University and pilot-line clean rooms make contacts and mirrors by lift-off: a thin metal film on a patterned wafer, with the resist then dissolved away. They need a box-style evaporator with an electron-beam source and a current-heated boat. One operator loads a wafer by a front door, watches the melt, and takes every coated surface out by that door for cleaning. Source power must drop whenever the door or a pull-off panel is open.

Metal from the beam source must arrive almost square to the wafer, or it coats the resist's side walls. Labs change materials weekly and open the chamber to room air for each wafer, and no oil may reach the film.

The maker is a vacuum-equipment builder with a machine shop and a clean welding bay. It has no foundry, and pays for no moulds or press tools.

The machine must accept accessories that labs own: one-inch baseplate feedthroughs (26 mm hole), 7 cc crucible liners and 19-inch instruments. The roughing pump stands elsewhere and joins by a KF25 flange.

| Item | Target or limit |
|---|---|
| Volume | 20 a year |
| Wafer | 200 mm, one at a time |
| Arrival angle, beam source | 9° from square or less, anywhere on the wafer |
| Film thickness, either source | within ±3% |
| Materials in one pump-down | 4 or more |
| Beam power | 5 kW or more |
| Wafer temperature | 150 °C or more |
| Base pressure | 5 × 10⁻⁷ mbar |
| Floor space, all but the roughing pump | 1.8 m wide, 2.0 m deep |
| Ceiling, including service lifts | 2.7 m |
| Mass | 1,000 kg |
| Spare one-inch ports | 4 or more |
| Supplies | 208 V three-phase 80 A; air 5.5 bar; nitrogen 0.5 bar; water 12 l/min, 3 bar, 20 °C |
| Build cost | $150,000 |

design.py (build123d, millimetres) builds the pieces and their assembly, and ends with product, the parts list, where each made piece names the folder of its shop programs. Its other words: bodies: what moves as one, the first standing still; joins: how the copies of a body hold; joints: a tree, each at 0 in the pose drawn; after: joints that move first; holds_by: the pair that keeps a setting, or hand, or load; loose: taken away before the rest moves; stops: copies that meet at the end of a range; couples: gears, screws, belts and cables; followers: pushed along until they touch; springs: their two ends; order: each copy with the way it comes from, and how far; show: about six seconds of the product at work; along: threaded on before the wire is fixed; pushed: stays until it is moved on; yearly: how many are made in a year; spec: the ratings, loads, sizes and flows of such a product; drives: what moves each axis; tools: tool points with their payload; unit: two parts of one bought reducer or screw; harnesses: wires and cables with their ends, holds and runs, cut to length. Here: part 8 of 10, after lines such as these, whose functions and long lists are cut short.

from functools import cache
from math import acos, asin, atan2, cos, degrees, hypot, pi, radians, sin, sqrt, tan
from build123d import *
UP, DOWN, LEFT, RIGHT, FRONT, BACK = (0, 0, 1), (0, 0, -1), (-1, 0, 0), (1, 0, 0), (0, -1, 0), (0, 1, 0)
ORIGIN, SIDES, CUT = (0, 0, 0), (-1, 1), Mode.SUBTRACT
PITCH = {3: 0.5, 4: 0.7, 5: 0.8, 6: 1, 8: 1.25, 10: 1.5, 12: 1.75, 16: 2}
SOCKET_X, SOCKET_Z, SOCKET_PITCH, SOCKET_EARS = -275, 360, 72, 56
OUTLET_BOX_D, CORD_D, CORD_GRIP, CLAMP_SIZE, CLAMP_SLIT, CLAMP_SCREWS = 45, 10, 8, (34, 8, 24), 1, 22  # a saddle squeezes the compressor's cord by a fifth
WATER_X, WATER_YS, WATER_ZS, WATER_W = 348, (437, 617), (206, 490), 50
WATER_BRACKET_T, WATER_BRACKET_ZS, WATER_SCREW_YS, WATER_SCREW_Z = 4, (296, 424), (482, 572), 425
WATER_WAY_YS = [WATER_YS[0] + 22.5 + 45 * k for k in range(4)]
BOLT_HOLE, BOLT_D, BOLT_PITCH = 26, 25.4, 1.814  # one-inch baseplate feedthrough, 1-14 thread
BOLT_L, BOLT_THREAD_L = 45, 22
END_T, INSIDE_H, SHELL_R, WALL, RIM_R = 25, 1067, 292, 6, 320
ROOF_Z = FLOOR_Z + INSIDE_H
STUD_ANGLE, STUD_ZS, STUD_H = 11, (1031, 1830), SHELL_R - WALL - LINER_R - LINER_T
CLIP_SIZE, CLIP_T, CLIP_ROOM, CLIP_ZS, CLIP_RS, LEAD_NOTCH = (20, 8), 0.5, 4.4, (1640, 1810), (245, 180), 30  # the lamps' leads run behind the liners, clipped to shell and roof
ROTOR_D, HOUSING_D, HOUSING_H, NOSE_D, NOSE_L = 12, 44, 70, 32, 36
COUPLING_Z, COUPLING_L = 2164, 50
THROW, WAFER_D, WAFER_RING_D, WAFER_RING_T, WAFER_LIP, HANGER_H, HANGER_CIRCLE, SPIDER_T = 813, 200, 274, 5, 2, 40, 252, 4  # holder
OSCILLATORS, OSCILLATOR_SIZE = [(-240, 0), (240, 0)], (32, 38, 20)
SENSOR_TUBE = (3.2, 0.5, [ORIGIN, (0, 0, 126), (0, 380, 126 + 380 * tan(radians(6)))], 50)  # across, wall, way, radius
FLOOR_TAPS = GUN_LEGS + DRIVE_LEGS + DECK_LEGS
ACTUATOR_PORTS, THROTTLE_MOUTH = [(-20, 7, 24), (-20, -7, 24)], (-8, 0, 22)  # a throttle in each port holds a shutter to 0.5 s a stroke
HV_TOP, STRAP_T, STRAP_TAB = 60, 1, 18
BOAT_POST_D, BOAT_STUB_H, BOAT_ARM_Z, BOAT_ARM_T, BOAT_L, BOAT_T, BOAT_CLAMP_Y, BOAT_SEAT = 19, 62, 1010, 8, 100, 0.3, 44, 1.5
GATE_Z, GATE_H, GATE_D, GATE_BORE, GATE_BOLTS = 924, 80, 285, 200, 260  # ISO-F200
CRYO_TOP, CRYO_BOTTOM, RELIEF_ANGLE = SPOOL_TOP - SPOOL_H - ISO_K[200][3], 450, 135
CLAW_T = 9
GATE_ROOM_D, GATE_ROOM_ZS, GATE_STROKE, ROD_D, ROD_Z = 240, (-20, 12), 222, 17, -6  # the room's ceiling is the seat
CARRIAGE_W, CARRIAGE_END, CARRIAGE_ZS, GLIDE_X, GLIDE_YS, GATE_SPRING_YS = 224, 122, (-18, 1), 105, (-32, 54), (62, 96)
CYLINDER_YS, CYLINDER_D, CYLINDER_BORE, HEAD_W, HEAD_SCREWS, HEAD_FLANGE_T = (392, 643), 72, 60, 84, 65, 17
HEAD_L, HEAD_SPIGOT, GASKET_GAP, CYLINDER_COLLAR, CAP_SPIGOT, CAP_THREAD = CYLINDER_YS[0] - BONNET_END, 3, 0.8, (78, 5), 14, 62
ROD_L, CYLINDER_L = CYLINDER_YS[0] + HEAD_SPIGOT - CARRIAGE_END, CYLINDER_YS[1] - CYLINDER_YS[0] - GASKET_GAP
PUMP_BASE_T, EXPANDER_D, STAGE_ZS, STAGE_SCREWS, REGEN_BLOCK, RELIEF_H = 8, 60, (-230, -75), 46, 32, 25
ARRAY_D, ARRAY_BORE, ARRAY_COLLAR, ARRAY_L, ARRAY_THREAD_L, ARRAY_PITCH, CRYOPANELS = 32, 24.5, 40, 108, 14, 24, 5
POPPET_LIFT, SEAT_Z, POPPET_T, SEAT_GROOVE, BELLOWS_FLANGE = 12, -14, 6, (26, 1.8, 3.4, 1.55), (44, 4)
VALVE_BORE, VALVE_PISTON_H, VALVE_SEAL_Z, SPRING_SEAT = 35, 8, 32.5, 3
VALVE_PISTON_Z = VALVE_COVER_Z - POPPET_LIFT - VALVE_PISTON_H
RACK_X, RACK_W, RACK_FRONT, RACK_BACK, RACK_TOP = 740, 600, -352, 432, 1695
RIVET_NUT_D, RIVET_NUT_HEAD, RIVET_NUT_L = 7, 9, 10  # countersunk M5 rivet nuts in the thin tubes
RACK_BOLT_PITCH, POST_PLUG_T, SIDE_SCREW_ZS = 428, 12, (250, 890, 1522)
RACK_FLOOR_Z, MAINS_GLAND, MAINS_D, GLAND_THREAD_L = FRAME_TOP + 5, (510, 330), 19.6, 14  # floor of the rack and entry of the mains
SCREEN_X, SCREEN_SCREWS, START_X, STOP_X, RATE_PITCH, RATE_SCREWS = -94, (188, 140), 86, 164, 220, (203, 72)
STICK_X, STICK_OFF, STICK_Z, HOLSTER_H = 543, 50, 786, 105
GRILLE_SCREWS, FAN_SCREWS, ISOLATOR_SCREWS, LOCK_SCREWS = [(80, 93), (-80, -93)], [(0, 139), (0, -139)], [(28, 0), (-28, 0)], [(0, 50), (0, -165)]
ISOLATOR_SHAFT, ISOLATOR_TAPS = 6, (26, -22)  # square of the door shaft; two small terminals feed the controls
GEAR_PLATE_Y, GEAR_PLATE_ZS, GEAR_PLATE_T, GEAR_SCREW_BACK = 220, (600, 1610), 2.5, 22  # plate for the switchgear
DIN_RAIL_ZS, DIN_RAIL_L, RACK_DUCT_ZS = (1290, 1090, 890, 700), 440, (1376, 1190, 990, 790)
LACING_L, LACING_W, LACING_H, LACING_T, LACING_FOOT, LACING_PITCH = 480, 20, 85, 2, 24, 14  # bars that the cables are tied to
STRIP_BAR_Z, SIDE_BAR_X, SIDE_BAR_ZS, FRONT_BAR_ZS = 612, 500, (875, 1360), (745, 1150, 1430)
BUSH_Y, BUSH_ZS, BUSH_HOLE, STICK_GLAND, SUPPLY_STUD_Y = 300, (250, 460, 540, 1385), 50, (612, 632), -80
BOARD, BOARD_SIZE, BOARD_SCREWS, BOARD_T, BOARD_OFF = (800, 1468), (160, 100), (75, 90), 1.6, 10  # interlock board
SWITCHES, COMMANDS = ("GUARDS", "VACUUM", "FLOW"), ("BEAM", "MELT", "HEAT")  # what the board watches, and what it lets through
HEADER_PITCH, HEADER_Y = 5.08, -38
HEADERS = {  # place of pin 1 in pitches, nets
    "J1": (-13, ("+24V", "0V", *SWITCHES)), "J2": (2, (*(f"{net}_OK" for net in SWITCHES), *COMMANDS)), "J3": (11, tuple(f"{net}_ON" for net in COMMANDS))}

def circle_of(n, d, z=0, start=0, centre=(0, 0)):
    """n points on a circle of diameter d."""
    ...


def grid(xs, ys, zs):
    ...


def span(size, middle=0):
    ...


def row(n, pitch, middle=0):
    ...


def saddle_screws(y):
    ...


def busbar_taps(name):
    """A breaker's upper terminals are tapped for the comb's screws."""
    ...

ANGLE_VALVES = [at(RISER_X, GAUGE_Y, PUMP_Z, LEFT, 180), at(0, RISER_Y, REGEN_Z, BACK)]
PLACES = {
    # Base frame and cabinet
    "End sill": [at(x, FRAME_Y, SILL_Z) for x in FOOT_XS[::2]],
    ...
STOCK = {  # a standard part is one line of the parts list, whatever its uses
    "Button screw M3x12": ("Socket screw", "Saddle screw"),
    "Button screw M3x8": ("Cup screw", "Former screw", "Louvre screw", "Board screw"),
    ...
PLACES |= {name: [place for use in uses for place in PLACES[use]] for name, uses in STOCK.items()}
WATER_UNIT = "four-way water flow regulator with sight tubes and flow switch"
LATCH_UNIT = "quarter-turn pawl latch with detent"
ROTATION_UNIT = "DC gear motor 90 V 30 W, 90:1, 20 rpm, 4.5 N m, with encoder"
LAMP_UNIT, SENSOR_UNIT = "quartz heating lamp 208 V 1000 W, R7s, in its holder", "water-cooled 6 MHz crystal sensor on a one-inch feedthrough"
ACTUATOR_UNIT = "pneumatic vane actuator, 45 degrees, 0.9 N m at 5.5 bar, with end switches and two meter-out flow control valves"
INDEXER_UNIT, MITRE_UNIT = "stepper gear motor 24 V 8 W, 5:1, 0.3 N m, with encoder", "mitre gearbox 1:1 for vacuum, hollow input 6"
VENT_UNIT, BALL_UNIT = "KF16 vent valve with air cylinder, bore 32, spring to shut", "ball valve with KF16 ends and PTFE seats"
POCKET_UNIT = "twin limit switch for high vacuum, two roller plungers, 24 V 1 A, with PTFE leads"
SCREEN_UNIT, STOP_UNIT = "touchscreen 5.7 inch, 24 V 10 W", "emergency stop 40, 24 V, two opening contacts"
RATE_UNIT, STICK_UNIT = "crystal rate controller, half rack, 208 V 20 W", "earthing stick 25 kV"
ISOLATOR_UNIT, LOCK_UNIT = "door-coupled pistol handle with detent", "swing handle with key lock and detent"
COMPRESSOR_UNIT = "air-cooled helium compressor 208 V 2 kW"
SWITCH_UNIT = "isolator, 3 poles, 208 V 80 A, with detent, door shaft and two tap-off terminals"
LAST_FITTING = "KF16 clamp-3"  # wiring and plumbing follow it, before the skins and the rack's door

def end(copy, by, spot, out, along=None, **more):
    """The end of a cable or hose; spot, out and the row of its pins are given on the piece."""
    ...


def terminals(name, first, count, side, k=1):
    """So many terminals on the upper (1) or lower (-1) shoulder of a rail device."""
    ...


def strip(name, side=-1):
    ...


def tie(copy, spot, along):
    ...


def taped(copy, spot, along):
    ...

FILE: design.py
def in_clip(k):
    place = end(f"Lead clip-{k}", "clip", (0, 0, CLIP_ROOM / 2), BACK)
    return {"by": place["on"], "at": place["at"], "along": place["out"]}

def under_cylinder(y):
    return taped("Gate cylinder-1", (0, y, GATE_Z + ROD_Z - CYLINDER_D / 2 - 2.2), FRONT)


def web(x):
    """Where a tie goes round a lacing bar, between two slots."""
    return RACK_X + LACING_PITCH * round((x - RACK_X - 4) / LACING_PITCH)


def under_strip(x, d):
    """A tie for a bundle d across on the bar under the terminal strip; x may name its terminals."""
    return tie("Lacing bar-1", (web(strip(x)["at"][0] if x in STRIP else x), REAR_BAR_Y + d / 2 + 0.5, STRIP_BAR_Z), DOWN)


def at_side(z, d, aside=0):
    return tie(f"Lacing bar-{2 + (z > sum(SIDE_BAR_ZS) / 2)}", (SIDE_BAR_X + aside, REAR_BAR_Y + d / 2 + 0.5, z), DOWN)


def in_front(k, x, d):
    return tie(f"Lacing bar-{3 + k}", (web(x), FRONT_BAR_Y - d / 2 - 0.5, FRONT_BAR_ZS[k - 1]), UP)


def under_plate(x):
    return [x, GEAR_PLATE_Y, GEAR_PLATE_ZS[0] - 55]


def through(bush, y=0, z=0):
    """Points that lead a cable from the rack through a grommet into the cabinet."""
    return [list(bush + Vector(x, y, z)) for x in (45, -45)]


def harness(name, ends, *runs, forks={}, **content):
    """A run is a list, or a dict with "via"; its ties stand in it, and are named here."""
    holds = dict(forks)

    def named(step):
        if not isinstance(step, dict):
            return step
        holds[f"hold{len(holds) + 1}"] = step
        return list(holds)[-1]

    runs = [{**run, "via": [named(step) for step in run["via"]]} for run in (run if isinstance(run, dict) else {"via": run} for run in runs)]
    return {"name": name, "after": LAST_FITTING, "ends": ends, "holds": holds, "runs": runs, **content}


def tied(*via):
    return {"via": via, "cover": "ties"}


def hose(name, kind, d, start, finish, *way):
    return harness(name, {"a": start, "b": finish}, ["a", *way, "b"], cables=[{"kind": kind, "d": d, "from": "a", "to": "b"}])


def air_tube(name, valve, port, finish, *way):
    start = end("Air valve bank-1", "fitting", (-24, row(8, 14)[valve - 1], (24, 42)[port - 1]), LEFT)
    return hose(name, "yellow PU hose", 6, start, finish, *way)


def air_port(k):
    return end(f"Air fitting-{k}", "fitting", (0, 0, 18), UP)


def throttle_port(k, port):
    return end(f"Shutter actuator-{k}", "fitting", Vector(ACTUATOR_PORTS[port - 1]) + THROTTLE_MOUTH, UP)


def bulkhead(k):
    return end(f"Bulkhead union-{k}", "fitting", (0, 0, -20), DOWN)


def gas_port(name, side):
    return end(f"{name}-1", "fitting", (32 * side, -60, 22), (side, 0, 0))


def water_hose(name, d, number, x, finish, *way):
    start = end("Water regulator-1", "fitting", (x, WATER_WAY_YS[number - 1], WATER_ZS[0] - 24), DOWN)
    return hose(name, "black water hose", d, start, finish, *way)


def crystal_port(k):
    knee, tip = (Vector(point) for point in SENSOR_TUBE[2][1:])
    return end(f"Sensor water tube-{k}", "fitting", tip, (tip - knee).normalized())


def oscillator_socket(k, way):
    return end(f"Crystal oscillator-{k}", "BNC", (0, way[1] * (OSCILLATOR_SIZE[1] / 2 + 3), OSCILLATOR_SIZE[2] / 2), way)


def cable(kind, d, start, finish, nets, amps):
    """Its cores join like pins."""
    colours = ("brown", "blue", "black", "white", "grey", "red", "violet")
    return {"kind": kind, "d": d, "from": start, "to": finish,
            "cores": [[net, str(k + 1), str(k + 1), "green-yellow" if net == "PE" else colours[k], 0 if net == "PE" else amps] for k, net in enumerate(nets)]}


def cores(kind, d, start, name, nets, amps):
    """A cable from a unit to those terminals of the strip that have its nets."""
    made_up = cable(kind, d, start, "strip", nets, amps)
    return {**made_up, "cores": [[net, pin, str(STRIP[name].index(net) + 1), *rest] for net, pin, _, *rest in made_up["cores"]]}


def lead(name, kind, d, nets, amps, start, finish, *way):
    return harness(name, {"a": start, "b": finish}, ["a", *way, "b"], cables=[cable(kind, d, "a", "b", nets, amps)])


def outgoing(name, kind, d, amps, finish, *way, slack=0):
    """A cable from its place on the terminal strip, tied to the bar below."""
    return lead(name, kind, d, STRIP[name], amps, strip(name), finish, DROP + slack, under_strip(name, d), *way)


def heavy_wire(name, size, amps, start, finish, *way):
    return harness(name, {"a": start, "b": finish}, ["a", *way, "b"], wires=[[name if amps else "PE", "a.1", "b.1", size, amps]])


def nearest_duct(place):
    return min(range(len(RACK_DUCT_ZS)), key=lambda k: abs(RACK_DUCT_ZS[k] - place["at"][2]))


def by_ducts(a, b):
    """How far it is from one row of terminals to another: along their duct, or round by the trunk."""
    (xa, za), (xb, zb) = ((place["at"][0], RACK_DUCT_ZS[nearest_duct(place)]) for place in (a, b))
    return abs(xa - xb) if za == zb else 2 * TRUNK_X - xa - xb + abs(za - zb)


def switchgear_wires(rows):
    """Each net starts at the first row that has it, and loops on to the nearest that is left."""
    pins, wires = {}, []
    for name, (_, nets) in rows.items():
        for pin, net in enumerate(nets, 1):
            if name not in STRIP or BRIDGED.get(net, name) == name:
                pins.setdefault(net, {})[name] = f"{name}.{pin}"
    for net, on_row in pins.items():
        size = next((size for start, size in WIRE_SIZES.items() if net.startswith(start)), ("0.5 mm2 blue", 0.5))
        here, *left = on_row
        while left:
            there, *left = sorted(left, key=lambda name: by_ducts(rows[here][0], rows[name][0]))
            wires.append([net, on_row[here], on_row[there], *size])
            here = there
    return wires


def switchgear_loom():
    """The wires of each row of terminals drop into the nearest duct, and join its bundle there; a trunk beside the ducts links them."""
    rows = {"isolator": (end("Isolator switch-1", "ferrule", (0, -38, 72), UP, RIGHT, pitch=23), PHASES),
            "taps": (end("Isolator switch-1", "ferrule", (*ISOLATOR_TAPS, 72), UP, RIGHT, pitch=10), TAPS),
            **{name: (terminals(device, 1, len(nets), side, k), nets) for name, (device, k, side, nets) in TERMINAL_ROWS.items()},
            **{name: (strip(name, 1), nets) for name, nets in STRIP.items() if nets != ("PE",)},
            **{ref: (end("Interlock board-1", ref, ((first + (len(nets) - 1) / 2) * HEADER_PITCH, HEADER_Y, 0), UP), nets) for ref, (first, nets) in HEADERS.items()}}
    forks = {f"duct{k}": {"at": [TRUNK_X, LOOM_Y, z], "along": DOWN} for k, z in enumerate(RACK_DUCT_ZS, 1)}
    runs = [{"via": [a, 0, b], "dressed": True, "cover": "ties"} for a, b in zip(forks, list(forks)[1:])]
    for k, level in enumerate(RACK_DUCT_ZS, 1):
        spots = sorted((place["at"], name) for name, (place, _) in rows.items() if nearest_duct(place) == k - 1)
        breakouts, reached = [], 0
        for (x, y, z), name in spots:
            if x + 10 > reached:
                reached = max(x, spots[1][0][0]) + 30
                breakouts.append(f"duct{k} breakout{len(breakouts) + 1}")
                forks[breakouts[-1]] = {"at": [reached, LOOM_Y, level], "along": RIGHT}
            high = max(y + 45, GEAR_PLATE_Y + 85)
            runs.append({"via": [name, 0, [x, high, z], [x, high, level], [x, LOOM_Y, level], breakouts[-1]], "dressed": True})
        runs += [{"via": [a, 0, b], "dressed": True, "in": f"Rack duct-{k}"} for a, b in zip(breakouts, breakouts[1:])] + [{"via": [breakouts[-1], 0, f"duct{k}"], "dressed": True}]
    ends = {name: {"board": place["on"], "ref": name} if name in HEADERS else place for name, (place, _) in rows.items()}
    return harness("Switchgear", ends, *runs, forks=forks, wires=switchgear_wires(rows))


TRUNK_X, LOOM_Y = RACK_X + DIN_RAIL_L / 2 + 30, GEAR_PLATE_Y + 35
LEAD_R, LEAD_Z = SHELL_R - WALL - STUD_H / 2, ROOF_Z - STUD_H / 2  # midway between the chamber and its liners
SIGNAL_Y, SIGNAL_Z = LOOM_Y + 16, RACK_DUCT_ZS[2] + 12  # the cut-out's cable, in a corner of the third duct
REAR_BAR_Y, FRONT_BAR_Y, DROP = GEAR_PLATE_Y + LACING_H, GEAR_PLATE_Y - GEAR_PLATE_T - LACING_H, 95  # DROP: free length from the strip to the bar
PHASES, SWITCHED, DC, VALVE_NETS = ("L1", "L2", "L3"), ("T1", "T2", "T3"), ("+24V", "0V"), tuple(f"VALVE{k}" for k in (1, 2, 3, 4, 5, 7))
TAPS, GUN_NETS = ("TAP1", "TAP2"), ("GUN1", "GUN2", "GUN3")
WIRE_SIZES = {PHASES: ("16 mm2 black 600 V flex", 36), "GUN": ("6 mm2 black 600 V", 18), ("BOAT", "LAMP", "COMP", "PUMP", "MOTOR"): ("2.5 mm2 black 600 V", 10),
              TAPS: ("4 mm2 black 600 V flex", 3), "AUX": ("1.5 mm2 red 600 V", 3), "PE": ("1.5 mm2 green-yellow",), (*DC, "DRIVES"): ("0.75 mm2 blue 600 V", 3)}
READINGS, POSITIONS = ("ION", "ION_ON", "FORELINE", "PIRANI", "COLD", "GATE_OPEN", "GATE_SHUT"), ("SHUTTER1", "SHUTTER2", "POCKET", "CENTRED", "HOME")
HEARTH_NETS = ("+24V", *POSITIONS[3:])
STRIP = {  # the cables that leave the terminal strip, from the right, and their nets
    "Rack door": ("AUX1", "AUX2", "PE"), "Gun supply": ("GUN4", "GUN5", "GUN6", "PE"), "Instruments": ("AUX1", "AUX2", "PE"), "Beam enable": ("BEAM_ON", "0V"),
    "Panel": (*DC, "STOP1", "STOP2", "START1", "START2"), "Boat supply": ("BOAT3", "BOAT4", "PE"), "Outlets": ("COMP1", "COMP2", "MOTOR1", "MOTOR2", "PE"),
    "Cabinet earth": ("PE",), "Boat enable": ("MELT_ON", "0V"), "Valves": (*VALVE_NETS, "0V", "PURGE"), "Positions": (*DC, *POSITIONS),
    "Guards": ("GUARD_A1", "GUARD_A4", "GUARD_B1", "GUARD_B4"), "Gauges": (*DC, *READINGS, "VACUUM", "FLOW")}
BRIDGED = {"PE": "Instruments", "+24V": "Panel", "0V": "Panel"}  # the rail and two plug-in bridges carry these nets along the strip, from where they are fed
TERMINAL_ROWS = {  # device, copy, upper or lower shoulder, nets
    "contactor in": ("Main contactor", 1, 1, (*PHASES, "COIL1", "COIL2")), "controls in": ("Branch breaker", 5, 1, TAPS),
    "gun out": ("Gun breaker", 1, -1, GUN_NETS),
    "gun line": ("Source contactor", 1, 1, (*GUN_NETS, "ARMED", "0V")), "gun load": ("Source contactor", 1, -1, (*STRIP["Gun supply"][:3], "MIRROR1", "MIRROR2")),
    "heater line": ("Source contactor", 2, 1, ("BOAT1", "BOAT2", "LAMP1", "LAMP2", "ARMED", "0V")), "heater load": ("Source contactor", 2, -1, ("BOAT3", "BOAT4", "LAMP3", "LAMP4", "MIRROR2", "MIRROR3")),
    "guard out": ("Safety relay", 2, 1, (*DC, "ARMED", "GUARDS", "MIRROR1", "MIRROR3")), "guard in": ("Safety relay", 2, -1, STRIP["Guards"]),
    **{f"branch{k} out": ("Branch breaker", k, -1, (f"{load}1", f"{load}2")) for k, load in enumerate(("BOAT", "LAMP", "COMP", "PUMP", "AUX"), 1)},
    "supply in": ("Control supply", 1, 1, STRIP["Instruments"]), "supply out": ("Control supply", 1, -1, DC), "lamps": ("Lamp thyristor", 1, -1, ("LAMP3", "LAMP4", "HEAT_ON", "0V")),
    "rotation": ("Rotation drive", 1, -1, ("PUMP1", "PUMP2", "PE", "SPEED", "0V")), "indexer": ("Indexer drive", 1, 1, ("DRIVES", "0V", "STEP")),
    "relay out": ("Safety relay", 1, 1, (*DC, "COIL1", "COIL2", "DRIVES")), "relay in": ("Safety relay", 1, -1, STRIP["Panel"][2:]),
    "pump in": ("Pump contactor", 1, 1, ("PUMP1", "PUMP2", "ROUGH", "0V")), "pump out": ("Pump contactor", 1, -1, ("MOTOR1", "MOTOR2")),
    "plc panel": ("PLC", 1, 1, (*DC, "DRIVES", *COMMANDS, "SPEED", "STEP", "ROUGH", *HEADERS["J2"][1][:3])), "plc field": ("PLC", 1, -1, (*VALVE_NETS, "PURGE", *POSITIONS, *READINGS))}
POWER_BUSH, DRIVE_BUSH, SIGNAL_BUSH = (Vector(RACK_X - RACK_W / 2, BUSH_Y, z) for z in BUSH_ZS[:3])  # mains, drives and signals pass apart

STEEL, SHEET, STAINLESS, ALUMINIUM, COPPER = "mild steel S235", "steel DC01", "stainless steel 304", "aluminium 6061-T6", "copper OFHC"
GREY, BLACK, BRIGHT, ANODISED, NICKEL = "#bfc2bf paint", "#17181a paint", "stainless steel", "#1b191f anodised", "nickel"


def made(folder, material, finish, **more):
    return {"folder": folder, "material": material, "finish": finish, **more}


def bought(name, finish, grams, material="steel", **more):
    return {"bought": name, "finish": finish, "material": material, "grams": grams, **more}


def fastener(name):
    return {"bought": name, "material": STAINLESS, "finish": BRIGHT}


def seal(name):
    return {"bought": name, "material": "rubber FKM"}


def vacuum_bearing(number, grams):
    return bought(f"BEARING {number}, open, stainless 440C, C3, dry-lubricated with tungsten disulphide for high vacuum", BRIGHT, grams, "stainless steel 440C")


def threads(d, starts, length, way=UP, pitch=None, male=False):
    return [{"male": male, "d": d, "pitch": pitch or PITCH[d], "from": list(start), "to": list(Vector(start) + Vector(way) * length)} for start in (starts if isinstance(starts, list) else [starts])]


def numbered(name, k):
    """The name of a copy; a standard part is counted on from its earlier uses."""
    for part, uses in STOCK.items():
        if name in uses:
            return f"{part}-{k + sum(len(PLACES[use]) for use in uses[:uses.index(name)])}"
    return f"{name}-{k}"


def copies(*names, only=None):
    return [numbered(name, k) for name in names for k in only or range(1, len(PLACES[name]) + 1)]


def coupling(k):
    return [f"Beam coupling-{k}", *copies("Coupling set screw", only=[2 * k - 1, 2 * k])]


def joined(how, a, b, pairs):
    return [[numbered(a, i), numbered(b, k), how] for i, k in pairs]


def all_to(how, name, other):
    return [[copy, other, how] for copy in copies(name)]


def pairwise(how, a, b):
    return [[*pair, how] for pair in zip(copies(a), copies(b))]


def put(name, way=None, travel=40, only=None, **more):
    """One step of assembly: the copies of a piece, or a group."""
    return {"put": [name] if name.startswith("@") else copies(name, only=only), **({"from": list(way), "travel": travel} if way else {}), **more}


def fit(name, travel=30, only=None, sense=1, **more):
    """Steps that bring each copy in along its own axis."""
    ways = {}
    for k in only or range(1, len(PLACES[name]) + 1):
        ways.setdefault(tuple(round(sense * v, 6) for v in Plane(PLACES[name][k - 1]).z_dir), []).append(k)
    return [put(name, way, travel, numbers, **more) for way, numbers in ways.items()]


def each(name, travel=30, only=None):
    """Like fit, one copy a step."""
    return [step for k in only or range(1, len(PLACES[name]) + 1) for step in fit(name, travel, [k])]


def behind_flange(name, *moves):
    """One step a copy; each move is (away from the flange's axis, along the copy's own)."""
    return [put(name, only=[k], path=[list(Plane(place).x_dir * x + Plane(place).z_dir * z) for x, z in moves]) for k, place in enumerate(PLACES[name], 1)]


def unit(names, way=None, travel=40, only=None, **more):
    """One step for all parts of a bought unit."""
    return {**put(names[0], way, travel, only, **more), "put": copies(*names, only=only)}


def group(name, *steps):
    return {"group": name, "steps": list(steps)}


def clamp_jaws(size, k):
    side = Plane(PLACES[f"KF{size} clamp"][k - 1]).y_dir
    return [put(f"KF{size} clamp jaw", -side, 24, [k]), put(f"KF{size} clamp", side, 24, [k])]


def clamped(size, k, step):
    """Steps for one KF joint: its ring, the fitting that comes the same way, and the clamp's two jaws from either side."""
    return [put(f"KF{size} ring", step["from"], 12, [k]), step, *clamp_jaws(size, k)]


def angle_valve(k):
    """Poppet, bellows and flange are welded up, take spring, cylinder and piston, and go into the body as one."""
    out = Plane(ANGLE_VALVES[k - 1]).z_dir
    own = lambda name, *way: put(name, *way, only=[k])
    return group(f"angle valve {k}", own("Angle valve body"), *fit("Valve port", only=[2 * k - 1, 2 * k]),
                 group(f"valve insert {k}", own("Poppet"), own("Valve bellows", out, 60), own("Bellows flange", out), own("Poppet seal", -out), own("Bellows seal", -out), own("Valve spring", out, 60),
                       group(f"valve cylinder {k}", own("Valve cylinder"), own("Poppet stem seal", -out)), put(f"@valve cylinder {k}", out),
                       group(f"valve piston {k}", own("Valve piston"), own("Valve piston seal", out)), put(f"@valve piston {k}", out)),
                 put(f"@valve insert {k}", out, 50), own("Valve cover", out), *fit("Valve screw", 50, range(4 * k - 3, 4 * k + 1)), *fit("Air fitting", only=[2 + k]))


def between(name, k, length, first, second):
    """A spring or bellows that stands on the first body and bears on the second."""
    place = PLACES[name][k - 1]
    return {"copy": f"{name}-{k}", "from": [first, list(place.position)], "to": [second, list((place * Pos(0, 0, length)).position)]}


ANGLE_VALVE_JOINTS, LOUVRE_RINGS = ("roughing valve", "regeneration valve"), [f"{nth} louvre ring" for nth in ("First", "Second", "Third", "Fourth")]
POCKET_JOINTS = ("pocket switch", "home switch")
BOLT_THREAD, LEG_THREAD = threads(BOLT_D, (0, 0, -BOLT_L), BOLT_THREAD_L, pitch=BOLT_PITCH, male=True), threads(6, ORIGIN, 9, DOWN, male=True)


product = {
    "name": "Box-style electron-beam and thermal evaporator",
    "yearly": 20,
    "pieces": {
        # Base frame and cabinet
        "End sill": made("end_sill", STEEL, GREY),
        "Middle sill": made("middle_sill", STEEL, GREY),
        "Front sill": made("front_sill", STEEL, GREY),
        "Rear sill": made("rear_sill", STEEL, GREY),
        "Corner post": made("corner_post", STEEL, GREY),
        "Top rail": made("top_rail", STEEL, GREY),
        "Cross rail": made("cross_rail", STEEL, GREY),
        "Tube cap": made("tube_cap", STEEL, GREY),
        "Foot boss": made("foot_boss", STEEL, GREY),
        "Levelling foot": bought("levelling foot M16 x 65, pad 52, 15 kN", "blackened steel", 260, threads=threads(16, (0, 0, 20), 65, male=True)),
        "Foot lock nut": fastener("ISO4035 M16"),
        "Table": made("table", STEEL, GREY),
        "Cabinet floor": made("cabinet_floor", STEEL, GREY),
        "Front skin": made("front_skin", SHEET, GREY),
        "Side skin": made("side_skin", SHEET, GREY),
        "Skin hanger": made("skin_hanger", SHEET, GREY),
        "Skin stud": bought("ball stud 8.5, M5", BRIGHT, 7, STAINLESS, threads=threads(5, ORIGIN, 8, DOWN, male=True)),
        "Recessed pull": bought("snap-in recessed pull 118 x 59", BRIGHT, 70, "stainless steel"),
        "Skin switch": bought("twin panel interlock switch, two independent plungers and contacts, 24 V 3 A", "black plastic", 40, "PA6"),
        "Socket plate": made("socket_plate", SHEET, GREY),
        "Gas plate": made("gas_plate", SHEET, GREY),
        "Bulkhead union": bought("bulkhead union for tube 6, M12x1", "brass", 35, "brass", threads=threads(12, ORIGIN, 20, DOWN, 1, True)),
        "Bulkhead nut": bought("bulkhead nut M12x1", "brass", 5, "brass", threads=threads(12, ORIGIN, 4, pitch=1)),
        "Pump socket": bought("flanged locking socket 250 V 15 A", "white plastic", 80, "PA6"),
        "Outlet box": bought("outlet box with cord clamp", "black plastic", 140, "PA6",
                             threads=threads(3, grid(span(SOCKET_EARS), [0], [0]), 10, DOWN) + threads(3, [(x, y, z - OUTLET_BOX_D) for x, y, z in saddle_screws(CLAMP_SLIT / 2 - SOCKET_PITCH)], 9.5, BACK)),
        "Outlet cord": bought("rubber cord 3 x 2.5 mm2, 10 across", "#4f8f96 rubber", 30, "rubber CR"),
        "Cord saddle": made("cord_saddle", "PA12", "black plastic"),
        "Compressor outlet": bought("locking connector 250 V 20 A with cord clamp", "black plastic", 270, "PA6"),
        "Upper pane": made("upper_pane", "acrylic", "clear"),
        "Lower pane": made("lower_pane", "acrylic", "clear"),
        "Pane cleat": made("pane_cleat", STEEL, GREY),
        "Water bracket": made("water_bracket", STEEL, GREY),
        "Water regulator": bought(WATER_UNIT, "#4b5056 plastic", 2400, "PA6", threads=threads(6, grid([WATER_W / 2], WATER_SCREW_YS, [WATER_SCREW_Z]), 12, LEFT)),
        "Sight tube": bought(WATER_UNIT, "#c9a55a plastic", 30, "PC"),
        "Water barb": bought(WATER_UNIT, "brass", 80, "brass"),
        "Flow switch": bought(WATER_UNIT, BRIGHT, 150),
        "Air valve bank": bought("bank of eight 5/2 solenoid valves 24 V 1 W", "#d8d2bd plastic", 900, "aluminium"),
        "Air regulator": bought("filter regulator G1/8, 0.5 to 8 bar, with gauge and bracket", "aluminium", 260, "aluminium"),
        "Purge valve": bought("2/2 solenoid valve for nitrogen, 24 V 2 W, with bracket", "aluminium", 220, "aluminium"),
        "Boat transformer": bought("enclosed transformer 208 V to 5 V, 400 A, 2 kVA", "#8b8f8c paint", 22000),
        "Filament transformer": bought("filament transformer 208 V to 12 V, 600 VA, insulated for 10 kV", "#8b8f8c paint", 12000),
        "Boat thyristor": bought("thyristor power controller 208 V 20 A, input 0-10 V", "#8b8f8c paint", 600, "aluminium"),
        "Cabinet duct": bought("slotted wiring duct 60 x 100", "#85888b plastic", 450, "PVC"),
        "Earth bar": made("earth_bar", "copper ETP", "copper"),
        "Earth stud": bought("flanged weld stud M6 x 16", BRIGHT, 4, STAINLESS, threads=threads(6, (0, 0, 16), 15, DOWN, male=True)),
        # Chamber and door
        "Chamber floor": made("chamber_floor", STAINLESS, GREY, inside=BRIGHT, threads=threads(6, [(*p, END_T) for p in FLOOR_TAPS], 12, DOWN)),
        "Chamber roof": made("chamber_roof", STAINLESS, GREY, inside=BRIGHT),
        "Tie mount": bought("self-adhesive cable tie mount with a hole for M4", "black plastic", 2, "PA6"),
        "Chamber shell": made("chamber_shell", STAINLESS, GREY, inside=BRIGHT),
        "Chamber rib": made("chamber_rib", STAINLESS, GREY, inside=BRIGHT),
        "Chamber cheek": made("chamber_cheek", STAINLESS, GREY, inside=BRIGHT),
        "Hinge jamb": made("hinge_jamb", STAINLESS, GREY, inside=BRIGHT),
        "Latch jamb": made("latch_jamb", STAINLESS, GREY, inside=BRIGHT),
        "Pump neck": made("pump_neck", STAINLESS, GREY, inside=BRIGHT),
        "Neck flange": made("neck_flange", STAINLESS, BRIGHT),
        "Baffle ring": made("baffle_ring", STAINLESS, BRIGHT),
        "Long baffle slat": made("long_baffle_slat", STAINLESS, "blackened steel"),
        "Short baffle slat": made("short_baffle_slat", STAINLESS, "blackened steel"),
        "Port tube": made("port_tube", STAINLESS, GREY, inside=BRIGHT),
        "Port flange": made("port_flange", STAINLESS, BRIGHT),
        "Port blank": bought("CF40 blank flange", BRIGHT, 340, STAINLESS),
        "Heater feedthrough": bought("CF40 feedthrough, two pins 600 V 15 A and a type K pair, with ceramic sleeves and a shrouded plug", BRIGHT, 530, STAINLESS),
        "Thermocouple plug": bought("type K plug and jack, with a crimp insert 3", "#dcb41c plastic", 40, "PA6"),
        "Port gasket": bought("CF40 copper gasket", "copper", 13, COPPER),
        "Port bolt": fastener("ISO4017 M6x35"),
        "Liner stud": made("liner_stud", STAINLESS, BRIGHT, threads=threads(5, (0, 0, 17), 10, DOWN, male=True)),
        "Right liner": made("right_liner", STAINLESS, BRIGHT),
        "Left liner": made("left_liner", STAINLESS, BRIGHT),
        "Roof liner": made("roof_liner", STAINLESS, BRIGHT),
        "Liner nut": bought("DIN466 M5", BRIGHT, 14, STAINLESS),
        "Door end": made("door_end", STAINLESS, GREY, inside=BRIGHT),
        "Door stile": made("door_stile", STAINLESS, GREY, inside=BRIGHT),
        "Door skin": made("door_skin", STAINLESS, GREY, inside=BRIGHT),
        "Door stiffener": made("door_stiffener", STAINLESS, BRIGHT),
        "Liner tab": made("liner_tab", STAINLESS, BRIGHT),
        "Door liner": made("door_liner", STAINLESS, BRIGHT),
        "Door seal": bought("O-ring 1058 x 5.33", "black rubber", 138, "rubber FKM"),
        "Window tube": made("window_tube", STAINLESS, GREY, inside=BRIGHT),
        "Window flange": made("window_flange", STAINLESS, GREY, inside=BRIGHT),
        "Window seal": seal("ORING 105x3.5"),
        "Cover glass": bought("cover glass 95 x 2", "clear", 32, "borosilicate glass 3.3"),
        "Glass clip": bought("light retaining ring for bore 95", BRIGHT, 5, "stainless spring steel 301", flexible=True),
        "Window glass": bought("dark sight glass 120 x 10", "#121315 plastic", 255, "borosilicate glass 3.3"),
        "Window cushion": bought("flat gasket 100 x 120 x 0.5", "white plastic", 4, "PTFE"),
        "Window ring": made("window_ring", STAINLESS, GREY),
        "Flap gland": made("flap_gland", STAINLESS, BRIGHT),
        "Flap shaft": made("flap_shaft", STAINLESS, BRIGHT),
        "Window flap": made("window_flap", STAINLESS, BRIGHT),
        "Flap clip": fastener("DIN6799 5"),
        "Flap washer": fastener("DIN137 M6"),
        "Flap lever": bought("ball lever with hub, bore 6", "black plastic", 45, "aluminium", threads=threads(4, (0, 11, 10), 8, FRONT)),
        "Chamber lug": made("chamber_lug", STAINLESS, GREY),
        "Door lug": made("door_lug", STAINLESS, GREY),
        "Hinge link": made("hinge_link", STAINLESS, BRIGHT),
        "Hinge keeper": made("hinge_keeper", STAINLESS, GREY),
        "Button screw M8x25": fastener("ISO7380 M8x25"),  # those of the hinge keepers are set with thread locker
        "Keeper washer": fastener("DIN137 M8"),
        "Hinge pin": made("hinge_pin", "bronze CuAl10", NICKEL),
        "Hinge washer": bought("thrust washer 10 x 18 x 1.5", "bronze", 2.3, "phosphor bronze"),
        "Handle post": made("handle_post", STAINLESS, BRIGHT),
        "Handle bar": made("handle_bar", STAINLESS, BRIGHT),
        "Latch keeper": made("latch_keeper", STAINLESS, GREY),
        "Latch body": bought(LATCH_UNIT, "#3a3b3a paint", 210, "zinc"),
        "Latch pawl": bought(LATCH_UNIT, BRIGHT, 50),
        "Door switch": bought("key-operated door interlock switch 24 V 3 A, two positive-opening contacts", "black plastic", 60, "PA6-GF30"),
        "Switch key": bought("key for the door interlock switch, on a weld-on foot", BRIGHT, 18, STAINLESS),
        # Collar, rotation, lamps and crystal heads
        "Collar flange": made("collar_flange", STAINLESS, BRIGHT),
        "Collar seal": seal("ORING 325x5"),
        "Collar tube": made("collar_tube", STAINLESS, BRIGHT),
        "Collar lid": made("collar_lid", STAINLESS, BRIGHT),
        "Rotary housing": made("rotary_housing", STAINLESS, BRIGHT, threads=threads(NOSE_D, (0, 0, -NOSE_L), 18, pitch=1.5, male=True)),
        "Rotor seal": seal("ORING 11.7x2"),
        "Rotor bearing outer": {"bought": "BEARING 6001"},
        "Rotor bearing inner": {"bought": "BEARING 6001"},
        "Bearing spacer": made("bearing_spacer", STAINLESS, BRIGHT),
        "Bearing sleeve": made("bearing_sleeve", STAINLESS, BRIGHT),
        "Rotor shaft": made("rotor_shaft", STAINLESS, BRIGHT),
        "Motor hub": made("motor_hub", ALUMINIUM, ANODISED),
        "Lower motor plate": made("lower_motor_plate", ALUMINIUM, ANODISED),
        "Upper motor plate": made("upper_motor_plate", ALUMINIUM, ANODISED),
        "Motor post": made("motor_post", STAINLESS, BRIGHT),
        "Rotation motor": bought(ROTATION_UNIT, "#101218 paint", 2500),
        "Rotation motor shaft": bought(ROTATION_UNIT, "steel", 60),
        "Jaw coupling": bought("jaw coupling 30 x 50, bores 12, 7 N m", "#5a2c2a paint", 190, threads=threads(4, grid([15], [0], span(0.6 * COUPLING_L)), 9, LEFT)),
        "Holder hub": made("holder_hub", STAINLESS, BRIGHT),
        "Holder spider": made("holder_spider", STAINLESS, BRIGHT),
        "Holder post": made("holder_post", STAINLESS, BRIGHT, threads=threads(6, ORIGIN, WAFER_RING_T, DOWN, male=True)),
        "Wafer ring": made("wafer_ring", STAINLESS, BRIGHT, threads=threads(6, circle_of(3, HANGER_CIRCLE, 0, 90), WAFER_RING_T)),
        "Wafer": bought("silicon wafer 200", "chrome", 53, "crystal silicon", prop=True),
        "Lamp reflector": made("lamp_reflector", STAINLESS, BRIGHT),
        "Lamp holder": bought(LAMP_UNIT, "white ceramic", 110, "ceramic steatite"),
        "Quartz lamp": bought(LAMP_UNIT, "clear", 15, "quartz glass"),
        "Thermocouple probe": bought("sheathed thermocouple, type K, 3 x 160, with stud M5", BRIGHT, 20, STAINLESS, threads=threads(5, ORIGIN, 7, DOWN, male=True)),
        "Heat shield": made("heat_shield", STAINLESS, BRIGHT),
        "Thermal cut-out": bought("thermal cut-out, opens at 60 C, reset by hand, 24 V 2 A, with lead", "black plastic", 15, "bakelite"),
        "Crystal head": bought(SENSOR_UNIT, BRIGHT, 380, STAINLESS, threads=BOLT_THREAD),
        "Crystal": bought(SENSOR_UNIT, "gold", 0.1, "quartz glass"),
        "Crystal oscillator": bought("6 MHz crystal oscillator, fed through its coax, on an adhesive pad", "aluminium", 55, "aluminium"),
        "Sensor water tube": made("sensor_water_tube", STAINLESS, BRIGHT),
        # Sources, shutters and shields
        "Blank plug": made("blank_plug", STAINLESS, BRIGHT, threads=BOLT_THREAD),
        "High voltage feedthrough": bought("one-inch alumina feedthrough 12 kV 70 A", BRIGHT, 420, STAINLESS, threads=BOLT_THREAD + threads(6, (0, 0, HV_TOP), 10, male=True)),
        "Terminal boot": bought("insulating boot 15 kV for a terminal 20", "red rubber", 18, "silicone"),
        "Shield cup": made("shield_cup", ALUMINIUM, "aluminium"),
        "Instrument feedthrough": bought("one-inch feedthrough, eight pins 500 V 5 A", BRIGHT, 260, STAINLESS, threads=BOLT_THREAD),
        "Water feedthrough": bought("one-inch feedthrough for two water tubes 6.35", BRIGHT, 280, STAINLESS, threads=BOLT_THREAD),
        "Stem housing": made("stem_housing", STAINLESS, BRIGHT, threads=BOLT_THREAD),
        "Stem bush": made("stem_bush", "phosphor bronze", "bronze"),
        "Lantern": made("lantern", ALUMINIUM, "aluminium", threads=threads(BOLT_D, ORIGIN, 20, pitch=BOLT_PITCH)),
        "Shutter stem": made("shutter_stem", STAINLESS, BRIGHT),
        "Indexer stem": made("indexer_stem", STAINLESS, BRIGHT),
        "Stem collar": bought("shaft collar 6 x 18 x 9", BRIGHT, 15, STAINLESS, threads=threads(4, (9, 0, 4.5), 6, LEFT)),
        "Beam coupling": bought("beam coupling 18 x 28, bores 6, 2 N m", BRIGHT, 40, STAINLESS, threads=threads(4, grid([9], [0], span(0.6 * 28)), 6, LEFT)),
        "Shutter actuator": bought(ACTUATOR_UNIT, "aluminium", 215, "aluminium"),
        "Actuator shaft": bought(ACTUATOR_UNIT, "steel", 12),
        "Indexer motor": bought(INDEXER_UNIT, "#101218 paint", 430),
        "Indexer motor shaft": bought(INDEXER_UNIT, "steel", 12),
        "Mitre gearbox": bought(MITRE_UNIT, BRIGHT, 420, STAINLESS),
        "Mitre input": bought(MITRE_UNIT, BRIGHT, 12, STAINLESS),
        "Mitre output": bought(MITRE_UNIT, BRIGHT, 11, STAINLESS),
        "Sprocket": bought("sprocket 12 teeth for chain 25, bore 6", BRIGHT, 28, STAINLESS, threads=threads(4, (9, 0, 7), 6, LEFT)),
        "Chain": bought("roller chain 25, 33 links, dry", "blackened steel", 30, STAINLESS),
        "Drive leg": made("drive_leg", STAINLESS, BRIGHT, threads=LEG_THREAD),
        "Drive block": made("drive_block", STAINLESS, BRIGHT),
        "Drive shaft": made("drive_shaft", STAINLESS, BRIGHT),
        "Gun leg": made("gun_leg", STAINLESS, BRIGHT, threads=LEG_THREAD),
        "Gun plate": made("gun_plate", STAINLESS, BRIGHT),
        "Gun body": made("gun_body", COPPER, "copper"),
        "Hearth": made("hearth", COPPER, "copper"),
        "Crucible": made("crucible", "graphite", "#2b2b2d plastic"),
        "Charge": bought("titanium starter slug", "stainless steel", 7, "titanium grade 2", prop=True),
        "Hearth spindle": made("hearth_spindle", STAINLESS, BRIGHT),
        "Hearth bearing outer": vacuum_bearing(6803, 5),
        "Hearth bearing inner": vacuum_bearing(6803, 3),
        "Worm wheel": made("worm_wheel", "bronze CuSn12", "bronze"),
        "Pocket cam": made("pocket_cam", STAINLESS, BRIGHT),
        "Pocket switch": bought(POCKET_UNIT, BRIGHT, 35, STAINLESS),
        "Switch roller": bought(POCKET_UNIT, BRIGHT, 1, STAINLESS),
        "Worm": made("worm", STAINLESS, BRIGHT),
        "Water union": made("water_union", "phosphor bronze", "bronze"),
        "Gun supply tube": made("gun_supply_tube", STAINLESS, BRIGHT),
        "Gun return tube": made("gun_return_tube", STAINLESS, BRIGHT),
        "Gun cooler": made("gun_cooler", COPPER, "copper"),
        "Hearth cover": made("hearth_cover", COPPER, "copper"),
        "Pole plate": made("pole_plate", "stainless steel 430", BRIGHT),
        "Gun magnet": bought("AlNiCo block magnet 84 x 32 x 18, calibrated to 16 mT between the pole plates", "steel", 350),
        "Coil can": made("coil_can", STAINLESS, BRIGHT),
        "Coil core": made("coil_core", "stainless steel 430", BRIGHT),
        "Sweep winding": made("sweep_winding", "copper winding", "copper"),
        "Coil lead tube": made("coil_lead_tube", STAINLESS, BRIGHT),
        "Emitter insulator": made("emitter_insulator", "ceramic machinable", "white ceramic"),
        "Cathode block": made("cathode_block", STAINLESS, "blackened steel"),
        "Filament": bought("tungsten filament, seven turns, 12 V 40 A", "steel", 1.5, "tungsten"),
        "Beam former": made("beam_former", "tantalum", BRIGHT),
        "Anode": made("anode", "tantalum", BRIGHT),
        "Left strap": made("left_strap", COPPER, "copper"),
        "Right strap": made("right_strap", COPPER, "copper"),
        "Boat feedthrough": bought("one-inch water-cooled current feedthrough 50 V 400 A", BRIGHT, 620, STAINLESS, threads=BOLT_THREAD + threads(10, (0, 0, BOAT_STUB_H), 14, male=True)),
        "Feedthrough insulator": bought("insulating shoulder washer for a one-inch feedthrough", "white plastic", 6, "PEEK"),
        "Boat post": made("boat_post", COPPER, "copper"),
        "Boat arm": made("boat_arm", COPPER, "copper"),
        "Boat clamp": made("boat_clamp", COPPER, "copper"),
        "Boat": bought("tungsten evaporation boat 100 x 14, 200 A", "steel", 9, "tungsten"),
        "Gun shutter post": made("gun_shutter_post", STAINLESS, BRIGHT),
        "Boat shutter post": made("boat_shutter_post", STAINLESS, BRIGHT),
        "Gun shutter arm": made("gun_shutter_arm", STAINLESS, BRIGHT),
        "Boat shutter arm": made("boat_shutter_arm", STAINLESS, BRIGHT),
        "Shutter hub": made("shutter_hub", STAINLESS, BRIGHT),
        "Gun shutter disc": made("gun_shutter_disc", STAINLESS, BRIGHT),
        "Boat shutter disc": made("boat_shutter_disc", STAINLESS, BRIGHT),
        "Long standoff": made("long_standoff", STAINLESS, BRIGHT, threads=LEG_THREAD),
        "Deck": made("deck", STAINLESS, BRIGHT),
        "Lead tab": made("lead_tab", STAINLESS, BRIGHT),
        "Lead clip": made("lead_clip", STAINLESS, BRIGHT),
        "Rear shield": made("rear_shield", STAINLESS, BRIGHT),
        "Side shield": made("side_shield", STAINLESS, BRIGHT),
        # Pump stack, roughing line and gauges
        "Neck ring": bought("ISO320 centring ring with FKM O-ring", "aluminium", 260, "aluminium"),
        "Stack ring": bought("ISO200 centring ring with FKM O-ring", "aluminium", 120, "aluminium"),
        "Neck claw": bought("ISO320 double claw, plain jaw", "aluminium", 120),
        "Neck claw nut": bought("ISO320 double claw, threaded jaw", "aluminium", 120, threads=threads(12, (0, 0, -18), 18 + CLAW_T)),
        "Neck claw bolt": fastener("ISO4017 M12x55"),
        "Gate claw": bought("ISO200 single claw", "aluminium", 70),
        "Gate claw bolt": fastener("ISO4017 M10x35"),
        "Pump claw": bought("ISO200 double claw, plain jaw", "aluminium", 60),
        "Pump claw nut": bought("ISO200 double claw, threaded jaw", "aluminium", 60, threads=threads(10, (0, 0, -13), 13 + CLAW_T)),
        "Pump claw bolt": fastener("ISO4017 M10x45"),
        "Reducing flange": made("reducing_flange", STAINLESS, BRIGHT),
        "Elbow inlet": made("elbow_inlet", STAINLESS, BRIGHT),
        "Elbow outlet": made("elbow_outlet", STAINLESS, BRIGHT),
        "Stack flange": made("stack_flange", STAINLESS, BRIGHT),
        "Spool tube": made("spool_tube", STAINLESS, BRIGHT),
        "KF25 stub": made("kf25_stub", STAINLESS, BRIGHT),
        "KF16 stub": made("kf16_stub", STAINLESS, BRIGHT),
        "Gate valve body": made("gate_valve_body", ALUMINIUM, "aluminium"),
        "Bonnet half": made("bonnet_half", ALUMINIUM, "aluminium"),
        "Bonnet flange": made("bonnet_flange", ALUMINIUM, "aluminium"),
        "Bonnet seal": bought("O-ring 215 x 3", "black rubber", 9, "rubber FKM"),

        "Gate": made("gate", ALUMINIUM, "aluminium"),
        "Gate seal": seal("ORING 207x3.5"),
        "Wedge shoe": made("wedge_shoe", "stainless steel 420", BRIGHT),
        "Gate carriage": made("gate_carriage", "bronze CuAl10", "bronze", threads=threads(10, (0, CARRIAGE_END, ROD_Z), 17, FRONT)),
        "Carriage glide": made("carriage_glide", "PEEK", "#b8a888 plastic"),
        "Gate spring": made("gate_spring", STAINLESS, BRIGHT),
        "Gate rod": made("gate_rod", STAINLESS, BRIGHT, threads=threads(10, [(0, 0, -15), (0, 0, ROD_L)], 12, male=True)),
        "Gate actuator head": made("gate_actuator_head", ALUMINIUM, "aluminium"),
        "Rod bush": made("rod_bush", "phosphor bronze", "bronze"),
        "Cylinder gasket": made("cylinder_gasket", "rubber NBR", "black rubber"),
        "Cylinder pin": fastener("ISO2338 3x10"),
        "Gate cylinder": made("gate_cylinder", ALUMINIUM, ANODISED, threads=threads(CAP_THREAD, (0, 0, CYLINDER_L), 5.5, DOWN, 1)),
        "Cylinder flange": made("cylinder_flange", ALUMINIUM, "aluminium"),
        "Gate piston": made("gate_piston", "brass C360", "brass", threads=threads(10, ORIGIN, 12)),
        "Piston seal": seal("ORING 54.5x3"),
        "Piston magnet": bought("ring magnet 56 x 40 x 2.5", "blackened steel", 22),
        "Gate cylinder cap": made("gate_cylinder_cap", ALUMINIUM, "aluminium", threads=threads(CAP_THREAD, (0, 0, -2), 5, DOWN, 1, True)),
        "Gate switch": bought("magnetic end switch 24 V 0.5 A", "black plastic", 40, "PA6"),
        "Air fitting": bought("push-in fitting M5 for tube 6", BRIGHT, 6, "brass", threads=threads(5, ORIGIN, 4, DOWN, male=True)),
        "Cryopump vessel": made("cryopump_vessel", STAINLESS, BRIGHT),
        "Cryopump base": made("cryopump_base", STAINLESS, BRIGHT),
        "Regeneration elbow": made("regeneration_elbow", STAINLESS, BRIGHT),
        "Relief valve": bought("weld-in relief valve, which opens to the room at 0.15 bar", BRIGHT, 140, STAINLESS),
        "Purge tube": made("purge_tube", STAINLESS, BRIGHT),
        "Cold head": bought("two-stage helium cold head, 35 W at 77 K and 5 W at 20 K, with diode", "#6c7560 paint", 11500, STAINLESS,
                            threads=threads(4, circle_of(4, STAGE_SCREWS, CRYO_TOP + STAGE_ZS[0] - CRYO_BOTTOM, 45), 10.5, DOWN) + threads(6, (0, 0, CRYO_TOP + STAGE_ZS[1] - CRYO_BOTTOM), 11, DOWN)),
        "Radiation shield": made("radiation_shield", COPPER, NICKEL),
        "Array sleeve": made("array_sleeve", COPPER, NICKEL, threads=threads(ARRAY_D, (0, 0, -ARRAY_L), ARRAY_THREAD_L, pitch=1.5, male=True)),
        "Cryopanel": made("cryopanel", COPPER, NICKEL),
        "Panel spacer": made("panel_spacer", COPPER, NICKEL),
        "Charcoal pad": bought("activated charcoal pad 86 x 50 x 2", "#1c1c1d plastic", 4, "graphite"),
        "Louvre cross": made("louvre_cross", COPPER, NICKEL),
        "First louvre ring": made("first_louvre_ring", COPPER, NICKEL),
        "Second louvre ring": made("second_louvre_ring", COPPER, NICKEL),
        "Third louvre ring": made("third_louvre_ring", COPPER, NICKEL),
        "Fourth louvre ring": made("fourth_louvre_ring", COPPER, NICKEL),
        "Angle valve body": made("angle_valve_body", STAINLESS, BRIGHT),
        "Valve port": made("valve_port", STAINLESS, BRIGHT),
        "Poppet": made("poppet", STAINLESS, BRIGHT, threads=threads(5, (0, 0, VALVE_PISTON_Z - SEAT_Z + 2), 5.5, male=True)),
        "Poppet seal": seal("ORING 24x2"),
        "Valve bellows": made("valve_bellows", "stainless steel 316L", BRIGHT),
        "Bellows flange": made("bellows_flange", STAINLESS, BRIGHT),
        "Valve spring": made("valve_spring", "spring steel", "steel"),
        "Valve cylinder": made("valve_cylinder", ALUMINIUM, ANODISED),
        "Valve piston": made("valve_piston", "brass C360", "brass", threads=threads(5, ORIGIN, VALVE_PISTON_H)),
        "Valve cover": made("valve_cover", ALUMINIUM, ANODISED),
        "Pipe flange": made("pipe_flange", STAINLESS, BRIGHT),
        "Top pipe": made("top_pipe", STAINLESS, BRIGHT),
        "Riser pipe": made("riser_pipe", STAINLESS, BRIGHT),
        "Drop pipe": made("drop_pipe", STAINLESS, BRIGHT),
        "Bottom pipe": made("bottom_pipe", STAINLESS, BRIGHT),
        "Cross pipe": made("cross_pipe", STAINLESS, BRIGHT),
        "KF25 elbow": bought("KF25 elbow", BRIGHT, 130, STAINLESS),
        "KF25 tee": bought("KF25 tee", BRIGHT, 190, STAINLESS),
        "KF16 tee": bought("KF16 tee", BRIGHT, 110, STAINLESS),
        "KF25 blank": bought("KF25 blank flange", BRIGHT, 35, STAINLESS),
        "KF16 blank": bought("KF16 blank flange", BRIGHT, 20, STAINLESS),
        "KF25 ring": bought("KF25 centring ring with FKM O-ring", BRIGHT, 12, STAINLESS),
        "KF16 ring": bought("KF16 centring ring with FKM O-ring", BRIGHT, 8, STAINLESS),
        "KF25 clamp": bought("KF25 hinged clamp", BRIGHT, 55, "aluminium"),
        "KF25 clamp jaw": bought("KF25 hinged clamp", BRIGHT, 35, "aluminium"),
        "KF16 clamp": bought("KF16 hinged clamp", BRIGHT, 45, "aluminium"),
        "KF16 clamp jaw": bought("KF16 hinged clamp", BRIGHT, 25, "aluminium"),
        "Ion gauge": bought("ionisation gauge KF25, 24 V 16 W", BRIGHT, 350, STAINLESS),
        "Vacuum switch": bought("vacuum interlock switch KF16, 24 V 1 A", BRIGHT, 160, STAINLESS),
        "Vent valve": bought(VENT_UNIT, BRIGHT, 420, STAINLESS),
        "Vent valve stem": bought(VENT_UNIT, BRIGHT, 15, STAINLESS),
        "Foreline gauge": bought("thermal vacuum gauge KF16, 24 V 1 W", "aluminium", 90, STAINLESS),
        "Ball valve": bought(BALL_UNIT, "brass", 330, "brass"),
        "Ball valve lever": bought(BALL_UNIT, "#e08a1c plastic", 60),
        "Pirani gauge": bought("Pirani gauge KF16, 24 V 1 W", "#d5d7d9 plastic", 120, STAINLESS),
        # Control rack
        "Rack post": made("rack_post", STEEL, GREY),
        "Rack cross rail": made("rack_cross_rail", STEEL, GREY),
        "Rack side rail": made("rack_side_rail", STEEL, GREY),
        "Rivet nut": bought("countersunk blind rivet nut M5", "zinc steel", 1.5, threads=threads(5, ORIGIN, RIVET_NUT_L, DOWN)),
        "Post plug": made("post_plug", STEEL, GREY, threads=threads(12, ORIGIN, POST_PLUG_T)),
        "Rack floor": made("rack_floor", SHEET, GREY),
        "Mains gland": bought("cable gland M32x1.5 for 15 to 21", NICKEL, 95, "brass", threads=threads(NOSE_D, ORIGIN, GLAND_THREAD_L, DOWN, 1.5, male=True)),
        "Rack shelf": made("rack_shelf", SHEET, GREY),
        "Panel rail": made("panel_rail", SHEET, GREY),
        "Bezel stile": made("bezel_stile", SHEET, GREY),
        "Bezel rail": made("bezel_rail", SHEET, GREY),
        "Left rack side": made("left_rack_side", SHEET, GREY),
        "Right rack side": made("right_rack_side", SHEET, GREY),
        "Rack grommet": bought("grommet 50, bore 42", "black rubber", 7, "rubber EPDM"),
        "Rack lid": made("rack_lid", SHEET, GREY),
        "Rack lid screw": bought("hexagon flange bolt M12 x 20", "zinc steel", 38, threads=threads(12, ORIGIN, 20, DOWN, male=True)),
        "Short blank panel": made("short_blank_panel", "aluminium 5052-H32", BLACK),
        "Grommet 13": bought("grommet 13, bore 7", "black rubber", 1.3, "rubber EPDM"),
        "Blank panel": made("blank_panel", "aluminium 5052-H32", BLACK),
        "Stick panel": made("stick_panel", "aluminium 5052-H32", BLACK),
        "Screen panel": made("screen_panel", "aluminium 5052-H32", BLACK),
        "Touchscreen": bought(SCREEN_UNIT, "#24262b plastic", 950, "ABS", threads=threads(4, grid(span(SCREEN_SCREWS[0]), span(SCREEN_SCREWS[1]), [0]), 8.5)),
        "Touchscreen glass": bought(SCREEN_UNIT, "#585b58 plastic", 30, "glass"),
        "Start button": bought("push button 22, 24 V, one closing contact", "#17866a plastic", 40, "PA6", threads=threads(22, ORIGIN, 45, DOWN, 1, True)),
        "Stop button base": bought(STOP_UNIT, "#e0c224 plastic", 50, "PA6", threads=threads(22, ORIGIN, 45, DOWN, 1, True)),
        "Emergency stop button": bought(STOP_UNIT, "#d22d32 plastic", 15, "PA6"),
        "Button nut": bought("ring nut M22x1", "black plastic", 3, "PA6", threads=threads(22, ORIGIN, 6, pitch=1)),
        "Rate panel": made("rate_panel", STEEL, BLACK),
        "Rate controller": bought(RATE_UNIT, "#2a2c30 paint", 2000, "aluminium"),
        "Rate display": bought(RATE_UNIT, "#5d5a4c plastic", 15, "glass"),
        "Gun controller": bought("gun, sweep and pocket controller, 3 units, 208 V 200 W", BLACK, 7000),
        "Gun supply": bought("high-voltage gun supply 8 kV 6 kW, 8 units, 208 V three-phase", BLACK, 55000),
        "Stick holster": bought("holster for an earthing stick 30", "#9c8c2c plastic", 160, "PC", threads=threads(4, grid([0], [STICK_OFF], span(70, -HOLSTER_H / 2)), 12, FRONT)),
        "Earthing stick": bought(STICK_UNIT, "#dcb41c plastic", 200, "G10 laminate"),
        "Stick guard": bought(STICK_UNIT, "black plastic", 35, "PA6"),
        "Stick tip": bought(STICK_UNIT, "aluminium", 110, "aluminium"),
        "Rack door": made("rack_door", SHEET, GREY),
        "Rack hinge bush": made("rack_hinge_bush", STEEL, GREY),
        "Rack hinge plate": made("rack_hinge_plate", STEEL, GREY),
        "Outlet grille": bought("louvred outlet grille 204", "#8f9494 plastic", 220, "ABS"),
        "Filter fan": bought("filter fan 208 V 30 W", "black plastic", 1300, "ABS"),
        "Isolator bezel": bought(ISOLATOR_UNIT, "#c4c6c8 plastic", 70, "PA6", threads=threads(4, [(*p, 0) for p in ISOLATOR_SCREWS], 9)),
        "Isolator handle": bought(ISOLATOR_UNIT, "black plastic", 120, "PA6"),
        "Lock plate": bought(LOCK_UNIT, "black plastic", 170, "PA6", threads=threads(4, [(*p, 0) for p in LOCK_SCREWS], 9)),
        "Lock lever": bought(LOCK_UNIT, "#2c2f34 plastic", 110, "zinc", threads=threads(6, (0, 0, -15), 12)),
        "Lock cam": bought("lock cam 32, square 8", "zinc steel", 15),
        "Lock keeper": made("lock_keeper", STEEL, GREY),
        "Switchgear plate": made("switchgear_plate", "galvanised steel DX51D", "zinc steel"),
        "DIN rail": bought("top-hat rail 35 x 7.5 x 440", "zinc steel", 150),
        "Rack duct": bought("slotted wiring duct 40 x 60", "#85888b plastic", 200, "PVC"),
        "Lacing bar": made("lacing_bar", "galvanised steel DX51D", "zinc steel"),
        "Gun breaker": bought("circuit breaker, 3 poles, 208 V 32 A", "#d9d9d4 plastic", 350, "PA6", threads=threads(4, busbar_taps("Gun breaker"), 8, DOWN)),
        "Branch breaker": bought("circuit breaker, 2 poles, 208 V 16 A", "#d9d9d4 plastic", 240, "PA6", threads=threads(4, busbar_taps("Branch breaker"), 8, DOWN)),
        "Comb busbar": bought("comb busbar 16 mm2 with feed-in block, 3 phases, 11 poles, 80 A", "white plastic", 160, "PA6"),
        "Main contactor": bought("contactor, 3 poles, 208 V 80 A, coil 24 V", "#3b3e42 plastic", 1500, "PA6"),
        "Control supply": bought("power supply 208 V to 24 V 240 W", "aluminium", 900, "aluminium"),
        "Lamp thyristor": bought("thyristor unit 208 V 20 A with over-temperature cut-out", "#3b3e42 plastic", 500, "PA6"),
        "Rotation drive": bought("DC motor drive 208 V to 90 V 1 A", "#3b3e42 plastic", 350, "PA6"),
        "Indexer drive": bought("stepper drive 24 V 2 A", "#3b3e42 plastic", 200, "PA6"),
        "Safety relay": bought("safety relay 24 V for emergency stop or guards, three input circuits with cross-fault and contactor monitoring, two safety contacts 6 A", "#e0c224 plastic", 300, "PA6"),
        "PLC": bought("PLC 24 V 15 W, 24 inputs, 16 outputs with a supply of their own, 4 analogue", "#3b3e42 plastic", 900, "ABS"),
        "Power contactor": bought("contactor, 4 poles, 208 V 32 A, coil 24 V, with mirror contact", "#3b3e42 plastic", 500, "PA6"),
        "Terminal strip": bought("59 rail terminals, 600 V 41 A, one of them with a 3.15 A fuse link, two plug-in bridges, and a main earth terminal 12 wide for 16 mm2 with ferrule; the earth terminals bonded to the rail", "#85888b plastic", 795, "PA6"),
        "Interlock board": made("interlock_board", "FR4", "green plastic"),
        "Board standoff": bought("standoff M3 x 10", "brass", 2, "brass", threads=threads(3, ORIGIN, 6, DOWN, male=True) + threads(3, (0, 0, BOARD_OFF), 7, DOWN)),
        "Isolator switch": bought(SWITCH_UNIT, "#85888b plastic", 600, "PA6"),
        "Isolator shaft": bought(SWITCH_UNIT, "zinc steel", 55),
        "Helium compressor": bought(COMPRESSOR_UNIT, "#c4c4bb paint", 62000),
        "Compressor front": bought(COMPRESSOR_UNIT, "#33373c plastic", 1500, "ABS"),
        # Standard parts with several uses
        "Button screw M3x8": fastener("ISO7380 M3x8"),
        "Button screw M3x12": fastener("ISO7380 M3x12"),
        "Button screw M4x10": fastener("ISO7380 M4x10"),
        "Button screw M5x10": fastener("ISO7380 M5x10"),
        "Button screw M6x12": fastener("ISO7380 M6x12"),
        "Cap screw M4x16": fastener("ISO4762 M4x16"),
        "Cap screw M4x50": fastener("ISO4762 M4x50"),
        "Cap screw M5x16": fastener("ISO4762 M5x16"),
        "Cap screw M6x20": fastener("ISO4762 M6x20"),
        "Cap screw M8x35": fastener("ISO4762 M8x35"),
        "Dowel pin 8x28": fastener("ISO2338 8x28"),
